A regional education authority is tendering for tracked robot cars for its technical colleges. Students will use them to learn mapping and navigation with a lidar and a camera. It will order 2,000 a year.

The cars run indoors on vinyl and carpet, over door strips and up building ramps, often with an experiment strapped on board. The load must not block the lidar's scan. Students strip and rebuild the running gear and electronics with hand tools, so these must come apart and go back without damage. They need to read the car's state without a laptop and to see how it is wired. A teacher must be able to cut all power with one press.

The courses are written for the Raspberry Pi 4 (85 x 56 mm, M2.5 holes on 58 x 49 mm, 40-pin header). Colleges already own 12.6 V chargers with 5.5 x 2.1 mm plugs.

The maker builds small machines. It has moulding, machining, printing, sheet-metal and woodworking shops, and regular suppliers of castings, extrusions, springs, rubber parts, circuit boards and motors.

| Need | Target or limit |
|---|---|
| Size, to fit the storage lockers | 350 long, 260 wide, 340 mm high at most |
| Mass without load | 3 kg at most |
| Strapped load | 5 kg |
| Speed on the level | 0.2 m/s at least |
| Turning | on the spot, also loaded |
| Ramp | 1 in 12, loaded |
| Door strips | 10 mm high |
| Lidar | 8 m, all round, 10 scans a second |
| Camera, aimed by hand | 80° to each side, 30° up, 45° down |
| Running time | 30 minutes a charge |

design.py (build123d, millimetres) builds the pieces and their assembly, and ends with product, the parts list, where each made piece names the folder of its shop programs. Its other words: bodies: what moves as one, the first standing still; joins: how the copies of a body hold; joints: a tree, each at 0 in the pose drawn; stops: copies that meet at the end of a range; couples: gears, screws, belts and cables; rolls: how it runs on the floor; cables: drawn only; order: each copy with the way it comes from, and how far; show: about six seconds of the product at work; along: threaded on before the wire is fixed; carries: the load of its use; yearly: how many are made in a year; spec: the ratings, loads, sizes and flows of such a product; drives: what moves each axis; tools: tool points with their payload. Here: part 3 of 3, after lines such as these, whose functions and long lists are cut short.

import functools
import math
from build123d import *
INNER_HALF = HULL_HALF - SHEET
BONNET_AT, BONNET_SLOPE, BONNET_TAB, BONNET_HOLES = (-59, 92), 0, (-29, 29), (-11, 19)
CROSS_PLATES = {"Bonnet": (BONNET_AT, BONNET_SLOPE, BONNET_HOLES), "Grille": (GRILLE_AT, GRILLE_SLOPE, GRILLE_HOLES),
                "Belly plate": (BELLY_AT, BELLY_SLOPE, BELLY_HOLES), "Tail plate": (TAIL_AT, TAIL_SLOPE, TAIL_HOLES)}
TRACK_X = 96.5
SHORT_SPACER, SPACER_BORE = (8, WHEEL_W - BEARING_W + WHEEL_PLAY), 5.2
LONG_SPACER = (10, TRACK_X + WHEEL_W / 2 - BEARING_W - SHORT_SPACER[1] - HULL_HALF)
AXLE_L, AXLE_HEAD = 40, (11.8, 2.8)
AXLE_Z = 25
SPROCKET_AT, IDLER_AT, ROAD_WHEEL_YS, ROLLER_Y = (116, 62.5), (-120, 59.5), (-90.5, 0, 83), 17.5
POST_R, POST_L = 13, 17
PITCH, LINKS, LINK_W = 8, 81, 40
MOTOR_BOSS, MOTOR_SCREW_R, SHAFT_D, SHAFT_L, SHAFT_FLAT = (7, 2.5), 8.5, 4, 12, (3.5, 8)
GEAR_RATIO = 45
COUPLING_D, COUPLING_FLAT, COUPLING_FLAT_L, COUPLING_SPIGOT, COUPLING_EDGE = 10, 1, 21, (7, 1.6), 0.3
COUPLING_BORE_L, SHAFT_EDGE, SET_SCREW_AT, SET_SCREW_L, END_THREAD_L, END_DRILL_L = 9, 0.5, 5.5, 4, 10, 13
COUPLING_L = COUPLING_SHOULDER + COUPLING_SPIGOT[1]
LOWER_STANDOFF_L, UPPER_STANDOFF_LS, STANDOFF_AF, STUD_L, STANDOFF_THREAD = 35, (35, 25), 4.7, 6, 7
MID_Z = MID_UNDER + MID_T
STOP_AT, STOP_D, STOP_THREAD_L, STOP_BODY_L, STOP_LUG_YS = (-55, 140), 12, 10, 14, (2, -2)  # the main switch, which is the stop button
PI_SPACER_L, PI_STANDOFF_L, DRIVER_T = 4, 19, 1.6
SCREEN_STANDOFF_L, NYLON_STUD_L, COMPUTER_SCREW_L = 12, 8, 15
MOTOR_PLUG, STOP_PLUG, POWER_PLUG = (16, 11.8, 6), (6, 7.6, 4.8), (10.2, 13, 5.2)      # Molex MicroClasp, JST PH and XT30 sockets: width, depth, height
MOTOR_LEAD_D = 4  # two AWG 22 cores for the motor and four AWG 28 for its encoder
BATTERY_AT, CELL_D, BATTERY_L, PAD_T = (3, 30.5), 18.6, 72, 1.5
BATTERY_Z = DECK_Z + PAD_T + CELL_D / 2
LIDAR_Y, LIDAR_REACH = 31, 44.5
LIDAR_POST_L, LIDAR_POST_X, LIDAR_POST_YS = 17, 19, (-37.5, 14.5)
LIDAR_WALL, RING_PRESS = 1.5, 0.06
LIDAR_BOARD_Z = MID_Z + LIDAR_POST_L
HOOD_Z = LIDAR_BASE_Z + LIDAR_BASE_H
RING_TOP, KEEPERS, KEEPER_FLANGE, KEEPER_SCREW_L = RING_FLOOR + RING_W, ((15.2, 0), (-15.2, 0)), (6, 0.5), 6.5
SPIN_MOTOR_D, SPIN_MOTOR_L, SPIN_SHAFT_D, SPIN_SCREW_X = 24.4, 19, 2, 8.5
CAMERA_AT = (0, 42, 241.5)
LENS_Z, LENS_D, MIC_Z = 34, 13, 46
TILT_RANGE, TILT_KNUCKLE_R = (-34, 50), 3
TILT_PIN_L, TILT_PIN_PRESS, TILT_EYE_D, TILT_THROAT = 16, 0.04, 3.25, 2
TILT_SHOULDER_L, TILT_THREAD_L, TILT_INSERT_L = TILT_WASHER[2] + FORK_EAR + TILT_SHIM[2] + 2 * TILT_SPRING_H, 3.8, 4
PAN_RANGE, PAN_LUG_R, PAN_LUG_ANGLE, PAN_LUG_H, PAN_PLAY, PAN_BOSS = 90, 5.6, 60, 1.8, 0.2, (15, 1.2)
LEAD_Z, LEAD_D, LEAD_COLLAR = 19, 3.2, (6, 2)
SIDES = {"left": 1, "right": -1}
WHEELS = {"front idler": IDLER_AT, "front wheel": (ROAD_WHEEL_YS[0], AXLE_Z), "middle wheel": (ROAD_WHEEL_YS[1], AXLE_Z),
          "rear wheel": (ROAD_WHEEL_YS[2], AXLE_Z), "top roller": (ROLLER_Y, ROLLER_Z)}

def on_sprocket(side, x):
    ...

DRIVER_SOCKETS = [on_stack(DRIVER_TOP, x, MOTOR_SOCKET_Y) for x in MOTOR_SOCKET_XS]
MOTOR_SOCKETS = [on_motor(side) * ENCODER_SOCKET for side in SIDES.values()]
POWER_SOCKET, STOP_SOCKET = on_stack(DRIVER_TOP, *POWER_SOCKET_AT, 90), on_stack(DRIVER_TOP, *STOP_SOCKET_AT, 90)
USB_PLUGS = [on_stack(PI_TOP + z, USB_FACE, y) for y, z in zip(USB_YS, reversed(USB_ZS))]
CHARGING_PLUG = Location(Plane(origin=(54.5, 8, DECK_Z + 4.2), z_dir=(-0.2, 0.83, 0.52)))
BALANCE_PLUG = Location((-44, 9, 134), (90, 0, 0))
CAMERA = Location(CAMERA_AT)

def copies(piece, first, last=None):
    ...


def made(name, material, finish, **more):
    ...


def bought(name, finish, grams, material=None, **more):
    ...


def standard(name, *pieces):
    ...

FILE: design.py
def thread(d, z0, z1, male=False, at=(0, 0)):
    """A negative pitch: the screw cuts its own thread."""
    return {"male": male, "d": d, "pitch": {2: 0.4, 2.2: -0.8, 2.5: 0.45, 3: 0.5, 5: 0.8, 12: 1}[d], "from": [*at, z0], "to": [*at, z1]}


def flat_screws(length, grams, *pieces):
    return {piece: bought(f"thin flat head screw M3 x {length}, cross recess", "stainless steel", grams, "stainless steel 304", threads=[thread(3, 0, -length, True)]) for piece in pieces}


def spacer(d, length, grams):
    return bought(f"nylon spacer {SPACER_BORE} x {d} x {length:g}", "#d9d6c3 plastic", grams, "nylon")


def standoff(length, grams, stud=0, d=3, material="brass", finish="brass"):
    foot = thread(d, 0, -stud, True) if stud else thread(d, 0, STANDOFF_THREAD + 1)
    name = f"{material} hexagon standoff M{d} x {length}, {'male-female' if stud else 'female-female'}"
    return bought(name, finish, grams, material, threads=[thread(d, length, length - STANDOFF_THREAD - 1), foot])


def put(names, way, travel=40, **more):
    return {"put": [names] if isinstance(names, str) else names, "from": list(way), "travel": travel, **more}


def lead(d, finish, start, between, end, on=()):
    """A cable from start to end, each (point, direction), through the points between; on: the bodies of its first points, if not the frame."""
    points = [Vector(p) for p in (start[0], *between, end[0])]
    ways = [((b - a).normalized() + (c - b).normalized()).normalized() for a, b, c in zip(points, points[1:], points[2:])]
    through = [[body, list(p), list(way)] for body, p, way in zip([*on, *["frame"] * len(points)], points, [start[1], *ways, end[1]])]
    return {"d": d, "finish": finish, "through": through}


def outlet(place, at, way, sign=1):
    """A point and a direction on a piece, in the product's frame."""
    point = (place * Location(at)).position
    return tuple(point), tuple(((place * Location(Vector(at) + Vector(way))).position - point) * sign)


X, Y, Z, DOWN = (1, 0, 0), (0, 1, 0), (0, 0, 1), (0, 0, -1)
ALUMINIUM, ANODISED, SMOKED, BLACK = "aluminium 5052-H32", "black anodised", "#2b2833 plastic", "#1c1d20 plastic"
GEARMOTOR = "25GA370 motor 12 V 3 A stall with gearbox 45:1 and 11-pulse Hall encoder"
COMPUTER = "Raspberry Pi 4 B computer 5 V 3 A with memory card"
COMPUTER_PARTS = ["Computer header-1", *copies("Computer USB ports", 1, 2), "Computer network port-1", "Computer processor-1",
                  *copies("Computer ribbon socket", 1, 2), *copies("Computer side port", 1, 3)]
UNDER_DRIVER = ["Stacking header-1", "Voltmeter-1", "Brake relay-1"]
ON_DRIVER = ["Expansion header-1", "Inertial module-1", *copies("Motor socket", 1, 2), "Power socket-1", "Stop socket-1"]
SCREEN = "3.5 inch touch screen module 5 V 0.6 W"
LIDAR_BOARD = "lidar base board module 5 V 0.3 A with USB link, motor driver and power coil"
STOP_BUTTON = "latching push button switch 12 mm, 36 V 1 A, red mushroom cap"
SPIN_MOTOR = "RF-310 DC motor 5 V 0.5 W with knurled shaft"

pieces = {
    **made("Left side plate", ALUMINIUM, ANODISED), **made("Right side plate", ALUMINIUM, ANODISED), **made("Hull deck", ALUMINIUM, ANODISED),
    **made("Bonnet", ALUMINIUM, ANODISED), **made("Grille", ALUMINIUM, ANODISED), **made("Belly plate", ALUMINIUM, ANODISED), **made("Tail plate", ALUMINIUM, ANODISED),
    **made("Inner sprocket", ALUMINIUM, ANODISED), **made("Outer sprocket", ALUMINIUM, ANODISED),
    **made("Coupling", "aluminium 6061-T6", "aluminium", threads=[thread(5, COUPLING_L, COUPLING_L - END_THREAD_L),
           {"male": False, "d": 3, "pitch": 0.5, "from": [-COUPLING_D / 2, 0, SET_SCREW_AT], "to": [-SHAFT_D / 2, 0, SET_SCREW_AT]}]),
    **made("Wheel", "ABS", "#26282b plastic"),
    **made("Computer base", "acrylic", SMOKED), **made("Middle deck", "acrylic", SMOKED), **made("Top deck", "acrylic", SMOKED),
    **made("Driver board", "FR4", "#a3262a plastic"),
    **made("Lidar base", "ABS", BLACK), **made("Lidar hood", "ABS", BLACK), **made("Lidar turntable", "ABS", BLACK), **made("Lidar head", "ABS", "#121315 plastic"),
    **made("Lidar pulley", "brass C360", "brass"),
    **made("Camera clip", "ABS", "#2a2c30 plastic"), **made("Camera fork", "ABS", "#2a2c30 plastic"), **made("Left camera shell", "ABS", "#2a2c30 plastic"),
    **made("Right camera shell", "ABS", "#2a2c30 plastic"), **made("Camera visor", "PC", "#1768f0 plastic"),

    # The screws of hull, motors and sprockets and the set screws are locked with medium threadlocker, which has no join of its own
    **flat_screws(8, 0.55, "Hull screw", "Deck screw", "Outer post screw", "Inner post screw", "Top deck screw"),
    **flat_screws(10, 0.65, "Base screw", "Middle deck screw", "Underside screw"),
    **standard("ISO7045 M3x12", "Lidar post screw"), **standard("ISO4017 M3x10", "Lidar rear screw"), **standard("ISO7045 M3x6", "Motor screw"),
    **standard("ISO7045 M3x20", "Lidar front screw"), **standard("ISO7045 M5x8", "End screw"),
    **standard("ISO7045 M2x4", "Lidar motor screw"), **standard("ISO4026 M3x4", "Set screw"),
    **standard("ISO4032 M3", "Hull nut", "Deck nut", "Base nut", "Standoff nut"), **standard("ISO7040 M5", "Axle nut"),
    **standard("TAPPING 2.2x16", "Head screw"), **standard("TAPPING 2.2x9.5", "Hood screw", "Clip screw"), **standard("TAPPING 2.2x6.5", "Pan screw"),
    "Keeper screw": bought(f"washer head tapping screw 2.2 x {KEEPER_SCREW_L}", "zinc steel", 0.3, "steel", threads=[thread(2.2, 0, -KEEPER_SCREW_L, True)]),
    **standard("BEARING 6803", "Lidar bearing outer ring", "Lidar bearing inner ring"),
    "Track": bought(f"plastic link track chain on steel pins, pitch {PITCH}, {LINK_W} wide, {LINKS * PITCH} mm long", "#33363c plastic", 125, "acetal (POM)"),
    "Computer screw": bought(f"nylon countersunk screw M2.5 x {COMPUTER_SCREW_L}", "#ecebdc plastic", 0.1, "nylon", threads=[thread(2.5, -1.2, -COMPUTER_SCREW_L, True)]),
    "Pan wave washer": bought("wave spring washer 5.3 x 10 x 0.15, free height 1.1, 30 N/mm", "blackened steel", 0.1, "spring steel"),
    "Tilt pin": bought(f"grooved pin ISO 8742 3 x {TILT_PIN_L}", "blackened steel", 0.9, "steel"), "Tilt insert": {"bought": f"INSERT M2x{TILT_INSERT_L}", "finish": "brass"},
    "Tilt friction washer": bought("fibre washer 3.2 x 6 x 0.8", BLACK, 0.02, "vulcanised fibre"), "Tilt shim": bought("shim washer 3.2 x 8 x 0.3", "blackened steel", 0.1, "steel"),
    "Tilt spring": bought("pair of disc spring washers 3.2 x 8 x 0.3 in series, free height 1.1, 325 N/mm", "blackened steel", 0.2, "spring steel"),
    "Tilt screw": bought("thin head shoulder screw M2, shoulder 3 x 4", "blackened steel", 0.5, "steel", threads=[thread(2, -TILT_SHOULDER_L, -TILT_SHOULDER_L - TILT_THREAD_L, True)]),
    "Lead collar": bought("strain relief collar, moulded on the camera's lead", BLACK, 0.1, "PVC"), "Lead clip": bought("self-adhesive cable clip for 3 mm", BLACK, 0.3, "nylon"),
    "Spiral ring": {**bought("spiral retaining ring for a 17 shaft, 0.45 thick", "stainless steel", 0.3, "spring steel"), "flexible": True},
    "Pan washer": bought("washer 2.4 x 10 x 0.8", "zinc steel", 0.5, "steel"),
    # The lock nuts are run down, then set to 0.5 N m over their own running torque: some 450 N, which the nylon spacers bear for good
    "Long spacer": spacer(*LONG_SPACER, 1.4), "Short spacer": spacer(*SHORT_SPACER, 0.2),

    "Axle bolt": bought("truss head screw M5 x 40, cross recess", "stainless steel", 6.5, "stainless steel 304", threads=[thread(5, 0, -AXLE_L, True)]),
    "Wheel bearing outer ring": bought("flanged ball bearing F625ZZ 5 x 16 x 5", "chrome", 4.2, "bearing steel 100Cr6"),
    "Wheel bearing inner ring": bought("flanged ball bearing F625ZZ 5 x 16 x 5", "chrome", 1.2, "bearing steel 100Cr6"),
    "Sprocket post": standoff(POST_L, 1.8), "Lower standoff": standoff(LOWER_STANDOFF_L, 5.4, STUD_L), "Upper standoff": standoff(UPPER_STANDOFF_LS[0], 4.7),
    "Top standoff": standoff(UPPER_STANDOFF_LS[1], 3.9, STUD_L), "Lidar post": standoff(LIDAR_POST_L, 0.3, material="nylon", finish=BLACK),
    "Nylon standoff": standoff(PI_STANDOFF_L, 0.3, d=2.5, material="nylon", finish="#ecebdc plastic"),
    "Screen standoff": standoff(SCREEN_STANDOFF_L, 0.3, NYLON_STUD_L, 2.5, "nylon", BLACK),
    "Computer spacer": bought("nylon spacer 2.7 x 5 x 4", "#ecebdc plastic", 0.1, "nylon"),

    "Gearbox": bought(GEARMOTOR, "steel", 32, "steel", threads=[thread(3, 0, -4.5, at=(0, y)) for y in (MOTOR_SCREW_R, -MOTOR_SCREW_R)]),
    "Gearbox output": bought(GEARMOTOR, "steel", 6, "steel"), "Motor can": bought(GEARMOTOR, "zinc steel", 36, "steel"), "Motor rotor": bought(GEARMOTOR, "copper", 20),
    "Encoder board": bought(GEARMOTOR, "#a3262a plastic", 3), "Encoder magnet": bought(GEARMOTOR, BLACK, 2), "Encoder socket": bought(GEARMOTOR, "white plastic", 0.5),
    "Computer": bought(COMPUTER, "#2f8f4e plastic", 20), "Computer header": bought(COMPUTER, BLACK, 3), "Computer USB ports": bought(COMPUTER, "steel", 6),
    "Computer network port": bought(COMPUTER, "steel", 6), "Computer processor": bought(COMPUTER, "steel", 2),
    "Computer ribbon socket": bought(COMPUTER, "#ecebdc plastic", 0.5), "Computer side port": bought(COMPUTER, "steel", 0.7),
    "Screen board": bought(SCREEN, "#1d3f66 plastic", 20), "Screen frame": bought(SCREEN, "white plastic", 12), "Screen bezel": bought(SCREEN, "stainless steel", 8),
    "Screen glass": bought(SCREEN, "#b9c3c8 paint", 13, "glass"),
    "Stacking header": bought("stacking header socket 2 x 20, 2.54 pitch", BLACK, 6), "Expansion header": bought("pin header 2 x 15, 2.54 pitch", BLACK, 2),
    "Inertial module": bought("nine-axis inertial sensor module 3.3 V, 16 x 13, on four pins", "#1d3f66 plastic", 2),
    "Motor socket": bought("Molex MicroClasp socket 6-way, 2.0 pitch, 3 A, side entry", "white plastic", 0.8),
    "Motor plug": bought("Molex MicroClasp plug 6-way, 2.0 pitch, 3 A", "white plastic", 0.5),
    "Stop socket": bought("JST PH socket 2-way, side entry", "white plastic", 0.2), "Stop plug": bought("JST PH plug 2-way", "white plastic", 0.1),
    "Stop button": bought(STOP_BUTTON, BLACK, 4, threads=[thread(STOP_D, 0, -STOP_THREAD_L, True)]), "Stop button cap": bought(STOP_BUTTON, "#c0281e plastic", 0.6),
    "Stop button nut": bought("panel nut M12 x 1", "zinc steel", 1.8, "steel", threads=[thread(STOP_D, 0, 3)]),
    "Power socket": bought("XT30 socket 15 A, side entry", "#d9a520 plastic", 1.5), "Power plug": bought("XT30 plug 15 A", "#d9a520 plastic", 1),
    "USB plug": bought("USB type A plug, moulded on its lead", BLACK, 6),
    "Voltmeter": bought("0.28 inch LED voltmeter module 12 V, 23 x 10 x 8, on two pins", BLACK, 3),
    "Brake relay": bought("relay 12 V 0.4 W, two changeover contacts 8 A, 29 x 12.7 x 15.7", BLACK, 14),
    "Battery": bought("lithium-ion battery pack 3 x 18650, 12 V 2200 mAh, with protection board and thermistor", "#0f3fc4 plastic", 150),
    "Charging socket": bought("DC line socket 5.5 x 2.1, moulded on its lead", BLACK, 5), "Balance plug": bought("JST XH plug 4-way", "white plastic", 0.4),
    "Battery pad": bought("hook-and-loop pad 60 x 44, self-adhesive", "black fabric", 2, "fabric"), "Camera pad": bought("hook-and-loop pad 30 x 31, self-adhesive, die-cut", "black fabric", 1, "fabric"),
    "Lidar board": bought(LIDAR_BOARD, "#16181a plastic", 12), "Lidar motor socket": bought(LIDAR_BOARD, "white plastic", 0.2),
    "Ranging module": bought("triangulation ranging sensor module, 8 m, 3860 samples/s, with coil and light gate", "#16181a plastic", 28),
    "Lidar motor": bought(SPIN_MOTOR, "#6f7378 paint", 20, "steel", threads=[thread(2, 0, -3.5, at=(x, 0)) for x in (SPIN_SCREW_X, -SPIN_SCREW_X)]),
    "Lidar motor rotor": bought(SPIN_MOTOR, "steel", 8, "steel"),
    "Lidar belt": bought("round rubber belt 1.5 x 180", "black rubber", 0.4, "rubber"),
    "Camera module": bought("USB camera module 1080p 5 V 1 W with M12 lens and microphone", "#0c0c0e plastic", 9),
}

bodies, joints, couples, drives, joins = {"frame": []}, [], [], [], []
hull_steps, motor_steps, gear_steps, track_steps = [], [], [], []
for n, (name, side) in enumerate(SIDES.items(), 1):
    out, inward = (side, 0, 0), (-side, 0, 0)
    sprocket, rotor = f"{name} sprocket", f"{name} motor"
    own = lambda piece, count=1: copies(piece, count * (n - 1) + 1, count * n)
    bodies[sprocket] = [c for piece in ("Gearbox output", "Coupling", "Set screw", "Inner sprocket", "Outer sprocket", "End screw") for c in own(piece)]
    bodies[sprocket] += [c for piece in ("Sprocket post", "Outer post screw", "Inner post screw") for c in own(piece, 3)]
    bodies[rotor] = own("Motor rotor") + own("Encoder magnet")
    joints += [{"name": body, "type": "hinge", "on": "frame", "moves": body, "at": [side * x, *SPROCKET_AT], "axis": X} for body, x in ((sprocket, INNER_HALF), (rotor, 30))]
    couples.append({"follows": rotor, "drive": sprocket, "ratio": -GEAR_RATIO, "between": own("Motor rotor") + own("Gearbox output"), "unit": True})
    drives.append({"joint": sprocket, "by": own("Motor can") + own("Motor rotor"), "rated": 0.14, "peak": 0.59, "speed": 600})
    for k, (what, at) in enumerate(WHEELS.items(), 1 + len(WHEELS) * (n - 1)):
        body = f"{name} {what}"
        bodies[body] = [f"Wheel-{k}", f"Wheel bearing outer ring-{k}"]
        # The top roller also slides in its slot while its nut is slack; it stands where the track is taut
        joints.append({"name": body, "type": "hinge", "on": "frame", "moves": body, "at": [side * TRACK_X, *at], "axis": X})
        couples.append({"follows": body, "drive": sprocket, "between": [f"Wheel-{k}", f"{'Inner' if at[1] > AXLE_Z else 'Outer'} sprocket-{n}"], "belt": f"Track-{n}"})
        joins.append([f"Wheel bearing outer ring-{k}", f"Wheel-{k}", "press"])
        gear_steps += [{"group": body, "steps": [{"put": [f"Wheel-{k}"]}, put([f"Wheel bearing outer ring-{k}", f"Wheel bearing inner ring-{k}"], out, 15),
                                                 put(f"Axle bolt-{k}", out, 50), put(f"Short spacer-{k}", inward), put(f"Long spacer-{k}", inward)]},
                       put(f"@{body}", out, 60)]
    gear_steps += [put(own("Axle nut", 5), inward, 15),
                   {"group": sprocket, "steps": [{"put": own("Outer sprocket")}, put(own("Sprocket post", 3), inward), put(own("Outer post screw", 3), out),
                                                 put(own("Inner sprocket"), inward), put(own("Inner post screw", 3), inward)]}]
    gear_steps = [put(own("Coupling"), out), put(own("Set screw"), outlet(on_sprocket(side, 0), (0, 0, 0), (-1, 0, 0))[1], 10), *gear_steps,
                  put(f"@{sprocket}", out), put(own("End screw"), out)]
    motor = [c for piece in ("Gearbox", "Gearbox output", "Motor can", "Motor rotor", "Encoder board", "Encoder magnet", "Encoder socket") for c in own(piece)]
    motor_steps += [{"put": motor, "path": [[-(SHAFT_L + 1) * side, 0, 0], [0, 0, -90]]}, put(own("Motor screw", 2), out)]
    # The open track is laid round the wheels and closed with its last pin; then the top roller is raised and tightened
    track_steps.append({"put": own("Track"), "in_place": "wound"})

for k, (name, way) in enumerate(zip(CROSS_PLATES, (None, (0, -1, 1), DOWN, Y))):
    hull_steps += [put(f"{name}-1", way, 60)] if way else []
    for first, side in ((2 * k + 1, 1), (2 * k + 9, -1)):
        hull_steps += [put(copies("Hull screw", first, first + 1), (side, 0, 0), 15), {"put": copies("Hull nut", first, first + 1), "path": [[-8 * side, 0, 0], [0, 0, -90]]}]

bodies |= {"lidar head": ["Lidar turntable-1", "Lidar bearing inner ring-1", "Spiral ring-1", "Ranging module-1", "Lidar head-1", *copies("Head screw", 1, 3)],
           "lidar motor": ["Lidar motor rotor-1", "Lidar pulley-1"],
           "camera fork": ["Camera fork-1", "Pan washer-1", "Pan screw-1"],
           "camera": ["Left camera shell-1", "Right camera shell-1", "Camera visor-1", "Camera module-1", "Lead collar-1",
                      *(f"Tilt {piece}-1" for piece in ("pin", "insert", "friction washer", "shim", "spring", "screw"))]}
joints += [{"name": "lidar head", "type": "hinge", "on": "frame", "moves": "lidar head", "at": [0, LIDAR_Y, HOOD_Z], "axis": Z},
           {"name": "lidar motor", "type": "hinge", "on": "frame", "moves": "lidar motor", "at": [0, LIDAR_Y - LIDAR_REACH, HOOD_Z], "axis": Z},
           {"name": "camera pan", "type": "hinge", "on": "frame", "moves": "camera fork", "at": CAMERA_AT, "axis": Z, "range": [-PAN_RANGE, PAN_RANGE],
            "holds_by": ["Pan wave washer-1", "Pan washer-1"]},
           {"name": "camera tilt", "type": "hinge", "on": "camera fork", "moves": "camera", "at": CAMERA_AT, "axis": X, "range": list(TILT_RANGE),
            "holds_by": ["Tilt friction washer-1", "Camera fork-1"]}]
couples.append({"follows": "lidar motor", "drive": "lidar head", "between": ["Lidar pulley-1", "Lidar turntable-1"], "belt": "Lidar belt-1"})
drives.append({"joint": "lidar head", "by": ["Lidar motor-1", "Lidar motor rotor-1"], "rated": 0.003, "peak": 0.012, "speed": 3600})
joins += [["Lidar bearing outer ring-1", "Lidar base-1", "press"], ["Lidar turntable-1", "Lidar bearing inner ring-1", "press"], ["Lidar pulley-1", "Lidar motor rotor-1", "press"],
          ["Left camera shell-1", "Right camera shell-1", "glue"],  # solvent cement on the step; the pressed pegs and the tilt pin hold the halves while it sets
          ["Tilt pin-1", "Left camera shell-1", "press"], ["Tilt insert-1", "Right camera shell-1", "press"], ["Camera visor-1", "Left camera shell-1", "glue"],
          # Each pad is two self-adhesive halves that part at their hooks
          ["Camera pad-1", "Top deck-1", "glue"], ["Camera clip-1", "Camera pad-1", "glue"], ["Battery pad-1", "Hull deck-1", "glue"], ["Battery-1", "Battery pad-1", "glue"],
          ["Lead clip-1", "Middle deck-1", "glue"], *([c, "Driver board-1", "solder"] for c in UNDER_DRIVER + ON_DRIVER), ["Lidar motor socket-1", "Lidar board-1", "solder"],
          *([c, "Computer-1", "solder"] for c in COMPUTER_PARTS), *([f"Encoder socket-{k}", f"Encoder board-{k}", "solder"] for k in (1, 2)),
          # Screen and plugs hold by their contacts' springs, and pull off by hand
          ["Screen board-1", "Stacking header-1", "press"], ["Power plug-1", "Power socket-1", "press"], ["Stop plug-1", "Stop socket-1", "press"],
          *([a, b, "press"] for a, b in zip(copies("Motor plug", 1, 4), copies("Encoder socket", 1, 2) + copies("Motor socket", 1, 2))),
          *([f"USB plug-{k}", f"Computer USB ports-{k}", "press"] for k in (1, 2))]
order = [
    {"put": ["Left side plate-1"]}, put("Bonnet-1", (-1, 0, 0)), put("Right side plate-1", (-1, 0, 0)), *hull_steps, *motor_steps, put(copies("Motor plug", 1, 2), Y, 14),
    put("Hull deck-1", Z), put(copies("Deck screw", 1, 4), Z), put(copies("Deck nut", 1, 4), DOWN, 8),
    put(copies("Lower standoff", 1, 4), Z), put(copies("Standoff nut", 1, 4), DOWN, 8),
    {"group": "driver", "steps": [{"put": ["Driver board-1"]}, put(UNDER_DRIVER, DOWN), put(ON_DRIVER, Z)]},
    {"group": "stack", "steps": [{"put": ["Computer base-1"]}, put(copies("Computer spacer", 1, 4), Z),
                                 put(["Computer-1", *COMPUTER_PARTS], Z),
                                 put(copies("Nylon standoff", 1, 4), Z), put(copies("Computer screw", 1, 4), DOWN), put("@driver", Z), put(copies("Screen standoff", 1, 4), Z)]},
    put("@stack", Z), put(copies("Base screw", 1, 2), Z), put(copies("Base nut", 1, 2), DOWN, 8),
    *gear_steps, *track_steps,
    put(copies("Motor plug", 3, 4), Y, 30), put(["Power plug-1", *copies("USB plug", 1, 2)], (-1, 0, 0), 14),
    put("Battery pad-1", Z), put(["Battery-1", "Charging socket-1", "Balance plug-1"], Z),  # socket and plug hang on the battery's leads
    # The bearing goes into the bare base by its outer ring; a sleeve then backs its inner ring from below while the turntable is pressed in
    {"group": "lidar", "steps": [{"put": ["Lidar base-1"]}, put(["Lidar bearing outer ring-1", "Lidar bearing inner ring-1"], Z), put(copies("Keeper screw", 1, 2), Z),
                                 put(copies("Lidar rear screw", 1, 2), Z), put("Lidar turntable-1", Z), {"put": ["Spiral ring-1"], "in_place": "wound"},
                                 put(["Lidar motor-1", "Lidar motor rotor-1"], DOWN), put(copies("Lidar motor screw", 1, 2), Z), put("Lidar pulley-1", Z),
                                 {"put": ["Lidar belt-1"], "in_place": "wound"},  # stretched over the disc onto drum and pulley
                                 put("Lidar hood-1", Z), put("Hood screw-1", Z), put(["Lidar board-1", "Lidar motor socket-1"], DOWN), put(copies("Lidar post", 1, 4), DOWN),
                                 put(copies("Lidar front screw", 1, 2), Z), put("Ranging module-1", Z), put("Lidar head-1", Z), put(copies("Head screw", 1, 3), Z)]},
    {"group": "tower", "steps": [{"put": ["Middle deck-1"]}, put(["@lidar"], Z), put(copies("Upper standoff", 1, 4), Z), put(["Stop button-1", "Stop button cap-1"], Z),
                                 put([*copies("Underside screw", 1, 4), *copies("Lidar post screw", 1, 4), "Lead clip-1", "Stop button nut-1"], DOWN)]},
    put("@tower", Z, 60), put(copies("Middle deck screw", 1, 4), Z), put("Stop plug-1", (-1, 0, 0), 14),
    put(["Screen board-1", "Screen bezel-1", "Screen frame-1", "Screen glass-1"], Z), put(copies("Top standoff", 1, 4), Z),
    {"group": "right shell", "steps": [{"put": ["Right camera shell-1"]}, put("Tilt insert-1", (-1, 0, 0), 10)]},
    {"group": "camera head", "steps": [{"put": ["Left camera shell-1"]}, put(["Camera module-1", "Lead collar-1"], (-1, 0, 0)),  # the collar is fast on the module's lead
                                       put("@right shell", (-1, 0, 0)), put("Camera visor-1", (0, -1, 0))]},
    {"group": "tilt screw", "steps": [{"put": ["Tilt screw-1"]}, put("Tilt spring-1", X, 12), put("Tilt shim-1", X, 12)]},
    {"group": "webcam", "steps": [{"put": ["Camera clip-1"]}, put("Camera fork-1", Z), put("Pan wave washer-1", DOWN), put("Pan washer-1", DOWN), put("Pan screw-1", DOWN),
                                  put("@camera head", Z), put("Tilt pin-1", X, 25), put("Tilt friction washer-1", (0, -1, 0)), put("@tilt screw", (-1, 0, 0), 20)]},
    {"group": "roof", "steps": [{"put": ["Top deck-1"]}, put("Camera pad-1", Z), put("@webcam", Z), put(copies("Clip screw", 1, 3), DOWN)]},
    put("@roof", Z), put(copies("Top deck screw", 1, 4), Z)]

# Supply rails
#   12 V, 7.8 A peak: battery (with its own protection) -> XT30 -> 8 A fuse -> main MOSFET -> both bridges, the 5 V converter, the voltmeter and the brake relay.
#   5 V, 5 A: TPS56528 on the driver board -> 40-pin header -> computer (3 A), screen (0.12 A), and by USB the lidar (0.4 A) and the camera (0.2 A);
#     with the 3.3 V rail 3.8 A. The expansion header takes up to 0.75 A more through a resettable fuse.
#   3.3 V, 0.1 A: AMS1117 on the driver board -> microcontroller, encoders and inertial module.
# Loads and sensors
#   Left and right motor (3 A stalled): a bridge of four 6 A MOSFETs each, switched with dead time; a shunt and comparator chop the current at 3 A, also on reversing;
#     by 3 A plugs and a six-core lead that also brings the two Hall channels to the microcontroller.
#   The microcontroller reads both currents, and folds a motor back to its rated 0.7 A once it has had 20 A2s more than that; it ramps speed at 1 m/s2,
#     and brakes when commands cease.
#   Brake relay: its resting contacts short each motor. A comparator drops it and blocks both bridges below 8 V, so that rolling motors can't hold it in;
#     the bridges start only once it has pulled in.
#   Stop button: latching, on the middle deck, by two wires and a plug to the gate of the main MOSFET. Open or unplugged, it cuts everything.
#   Lidar motor: the lidar's base board, by the red and the black wire. The ranging module is fed by coils and answers by light;
#     its light gate counts the base's vanes, which give each range its bearing and the motor's driver the speed.
PLUG_TAIL = ((0, MOTOR_PLUG[1] + 2, MOTOR_PLUG[2] / 2), Y)
BATTERY_ENDS = [BATTERY_AT[0] + way * BATTERY_L / 2 for way in (1, -1)]
cables = [
    lead(LEAD_D, "black rubber", outlet(CAMERA, (0, -9.5, LENS_Z - 11), (0, 0.85, -0.5)),
         [(0, 43, 260.7), (0, 52, 260.5), (0, 62, 257.5), (0, 72, 248), (-1, 86, 229), (-8, 92, 213), (-22, 98, 201), (-48, 110, 188), (-80, 119, 172), (-80, 119.5, 149)],
         outlet(USB_PLUGS[0], (-26, 0, 0), X), ["camera"] * 4),
    lead(LEAD_D, "black rubber", ((0, LIDAR_Y - 8, LIDAR_BOARD_Z - 2.2), Y), [(-6, 54.5, 174.5), (-20, 79.5, 176), (-22, 89, 164.5), (-23, 91, 153), (-31, 92.5, 141), (-58.5, 106, 137), (-65, 128, 134.5)],
         outlet(USB_PLUGS[1], (-26, 0, 0), X)),
    *(lead(MOTOR_LEAD_D, "#c9541e rubber", outlet(MOTOR_SOCKETS[k], *PLUG_TAIL), [(x0, 146.8, 66.2), (x0, 150.4, 76), (x0, 152, 92), (x1, 158.5, 124), (x1, 161.4, 141), (x1, 157.8, 150.3)],
           outlet(DRIVER_SOCKETS[k], *PLUG_TAIL, -1)) for k, (x0, x1) in enumerate(((11, 14.5), (-11, -9.5)))),
    *(lead(1.2, colour, outlet(STOP_SOCKET, (y / 2, STOP_PLUG[1] + 2, STOP_PLUG[2] / 2), Y), [(-32 + y / 2, 118 + y / 2, 153), (-39 + y / 2, 128, 150.5), (-45 + y / 2, 137 + y, 147)],
           ((STOP_AT[0] + 1.2, STOP_AT[1] + y, MID_Z - STOP_BODY_L - 2.5), (-1, 0, 0))) for colour, y in zip(("red rubber", "black rubber"), STOP_LUG_YS)),
    *(lead(2, colour, ((BATTERY_ENDS[1], 49, BATTERY_Z + v), (-1, 0, 0)), [(-45.5 - v, 59, 135 + v), (-44 - v, 86, 150)], outlet(POWER_SOCKET, (v, POWER_PLUG[1] + 2, 2.6), Y, -1))
      for colour, v in (("red rubber", 1.7), ("black rubber", -1.7))),
    lead(3, "black rubber", outlet(CHARGING_PLUG, (0, 0, 33), Z), [(43.5, 46, 152.5), (43, 56, 154), (43, 68, 152), (39, 77.5, 140), (24.5, 81, 134), (11, 69, 134)], ((9, 58.3, BATTERY_Z), (0, -1, 0))),
    *(lead(0.8, colour, ((BATTERY_ENDS[1], 11 + v, BATTERY_Z - 5), (-1, 0, 0)), [(-39.6 + v / 2, 9.5 + v, 126.8), (-43.3 + v, 7.3 + v / 3, 129.5)], outlet(BALANCE_PLUG, (v, 1, 2.7), Y))
      for colour, v in (("red rubber", 3.6), ("yellow rubber", 1.2), ("blue rubber", -1.2), ("black rubber", -3.6))),
    *(lead(0.8, colour, ((12, LIDAR_Y - LIDAR_REACH - 2 + v, HOOD_Z - LIDAR_WALL - SPIN_MOTOR_L + 2), (0.6, 0, 0.8)), [(14.2, -15 + v, 174), (14.2, -13.5 + v, 179), (13.8, -8.5 + v, 181.3 + v), (13.8, -1.5, 181.3 + v)],
           ((18, LIDAR_Y - 28, 181.3 + v), X)) for colour, v in (("red rubber", 0), ("black rubber", 1.1))),
]

# The load is strapped on the bonnet, under the lidar's plane: laden, the centre of mass lies 57 behind the front wheels and 116 ahead of the rear ones.
# A laden turn on the spot takes 0.27 N m, between the motors' rated and peak torque, and is for short spells.
PAYLOAD_KG = 5
product = {
    "name": "Tracked lidar SLAM robot car",
    "yearly": 2000,
    "pieces": pieces,
    "bodies": bodies,
    "joins": joins,
    "joints": joints,
    "stops": [*({"joint": "camera pan", "at": way * PAN_RANGE, "between": ["Camera fork-1", "Camera clip-1"]} for way in (1, -1)),
              *({"joint": "camera tilt", "at": end, "between": ["Left camera shell-1", stop]} for end, stop in zip(TILT_RANGE, ("Camera fork-1", "Camera clip-1")))],
    "couples": couples,
    "drives": drives,
    "rolls": {"along": [0, -1, 0], "wheels": [["left middle wheel", "Wheel-3"], ["right middle wheel", "Wheel-8"]], "driven_by": "left middle wheel"},
    "tools": [{"on": "Bonnet-1", "at": [0, *BONNET_AT], "payload_kg": PAYLOAD_KG}],
    "carries": [{"on": ["Bonnet-1"], "newtons": round(PAYLOAD_KG * 9.81)}],
    "cables": cables,
    "order": order,
    # The camera is panned and tilted by hand.
    "show": [{"move": {"lidar head": 540, "camera tilt": 25}, "seconds": 1},
             {"move": {"left sprocket": 600, "right sprocket": 600, "lidar head": 1620, "camera tilt": 0}, "seconds": 2},
             {"move": {"lidar head": 2160, "camera pan": 45, "camera tilt": -20}, "seconds": 1},
             {"move": {"left sprocket": 0, "right sprocket": 0, "lidar head": 3240, "camera pan": 0, "camera tilt": 0}, "seconds": 2}],
    "spec": {"size": [233, 308, 300], "grams": 3000, "volts": 12, "run_hours": 0.5},
}
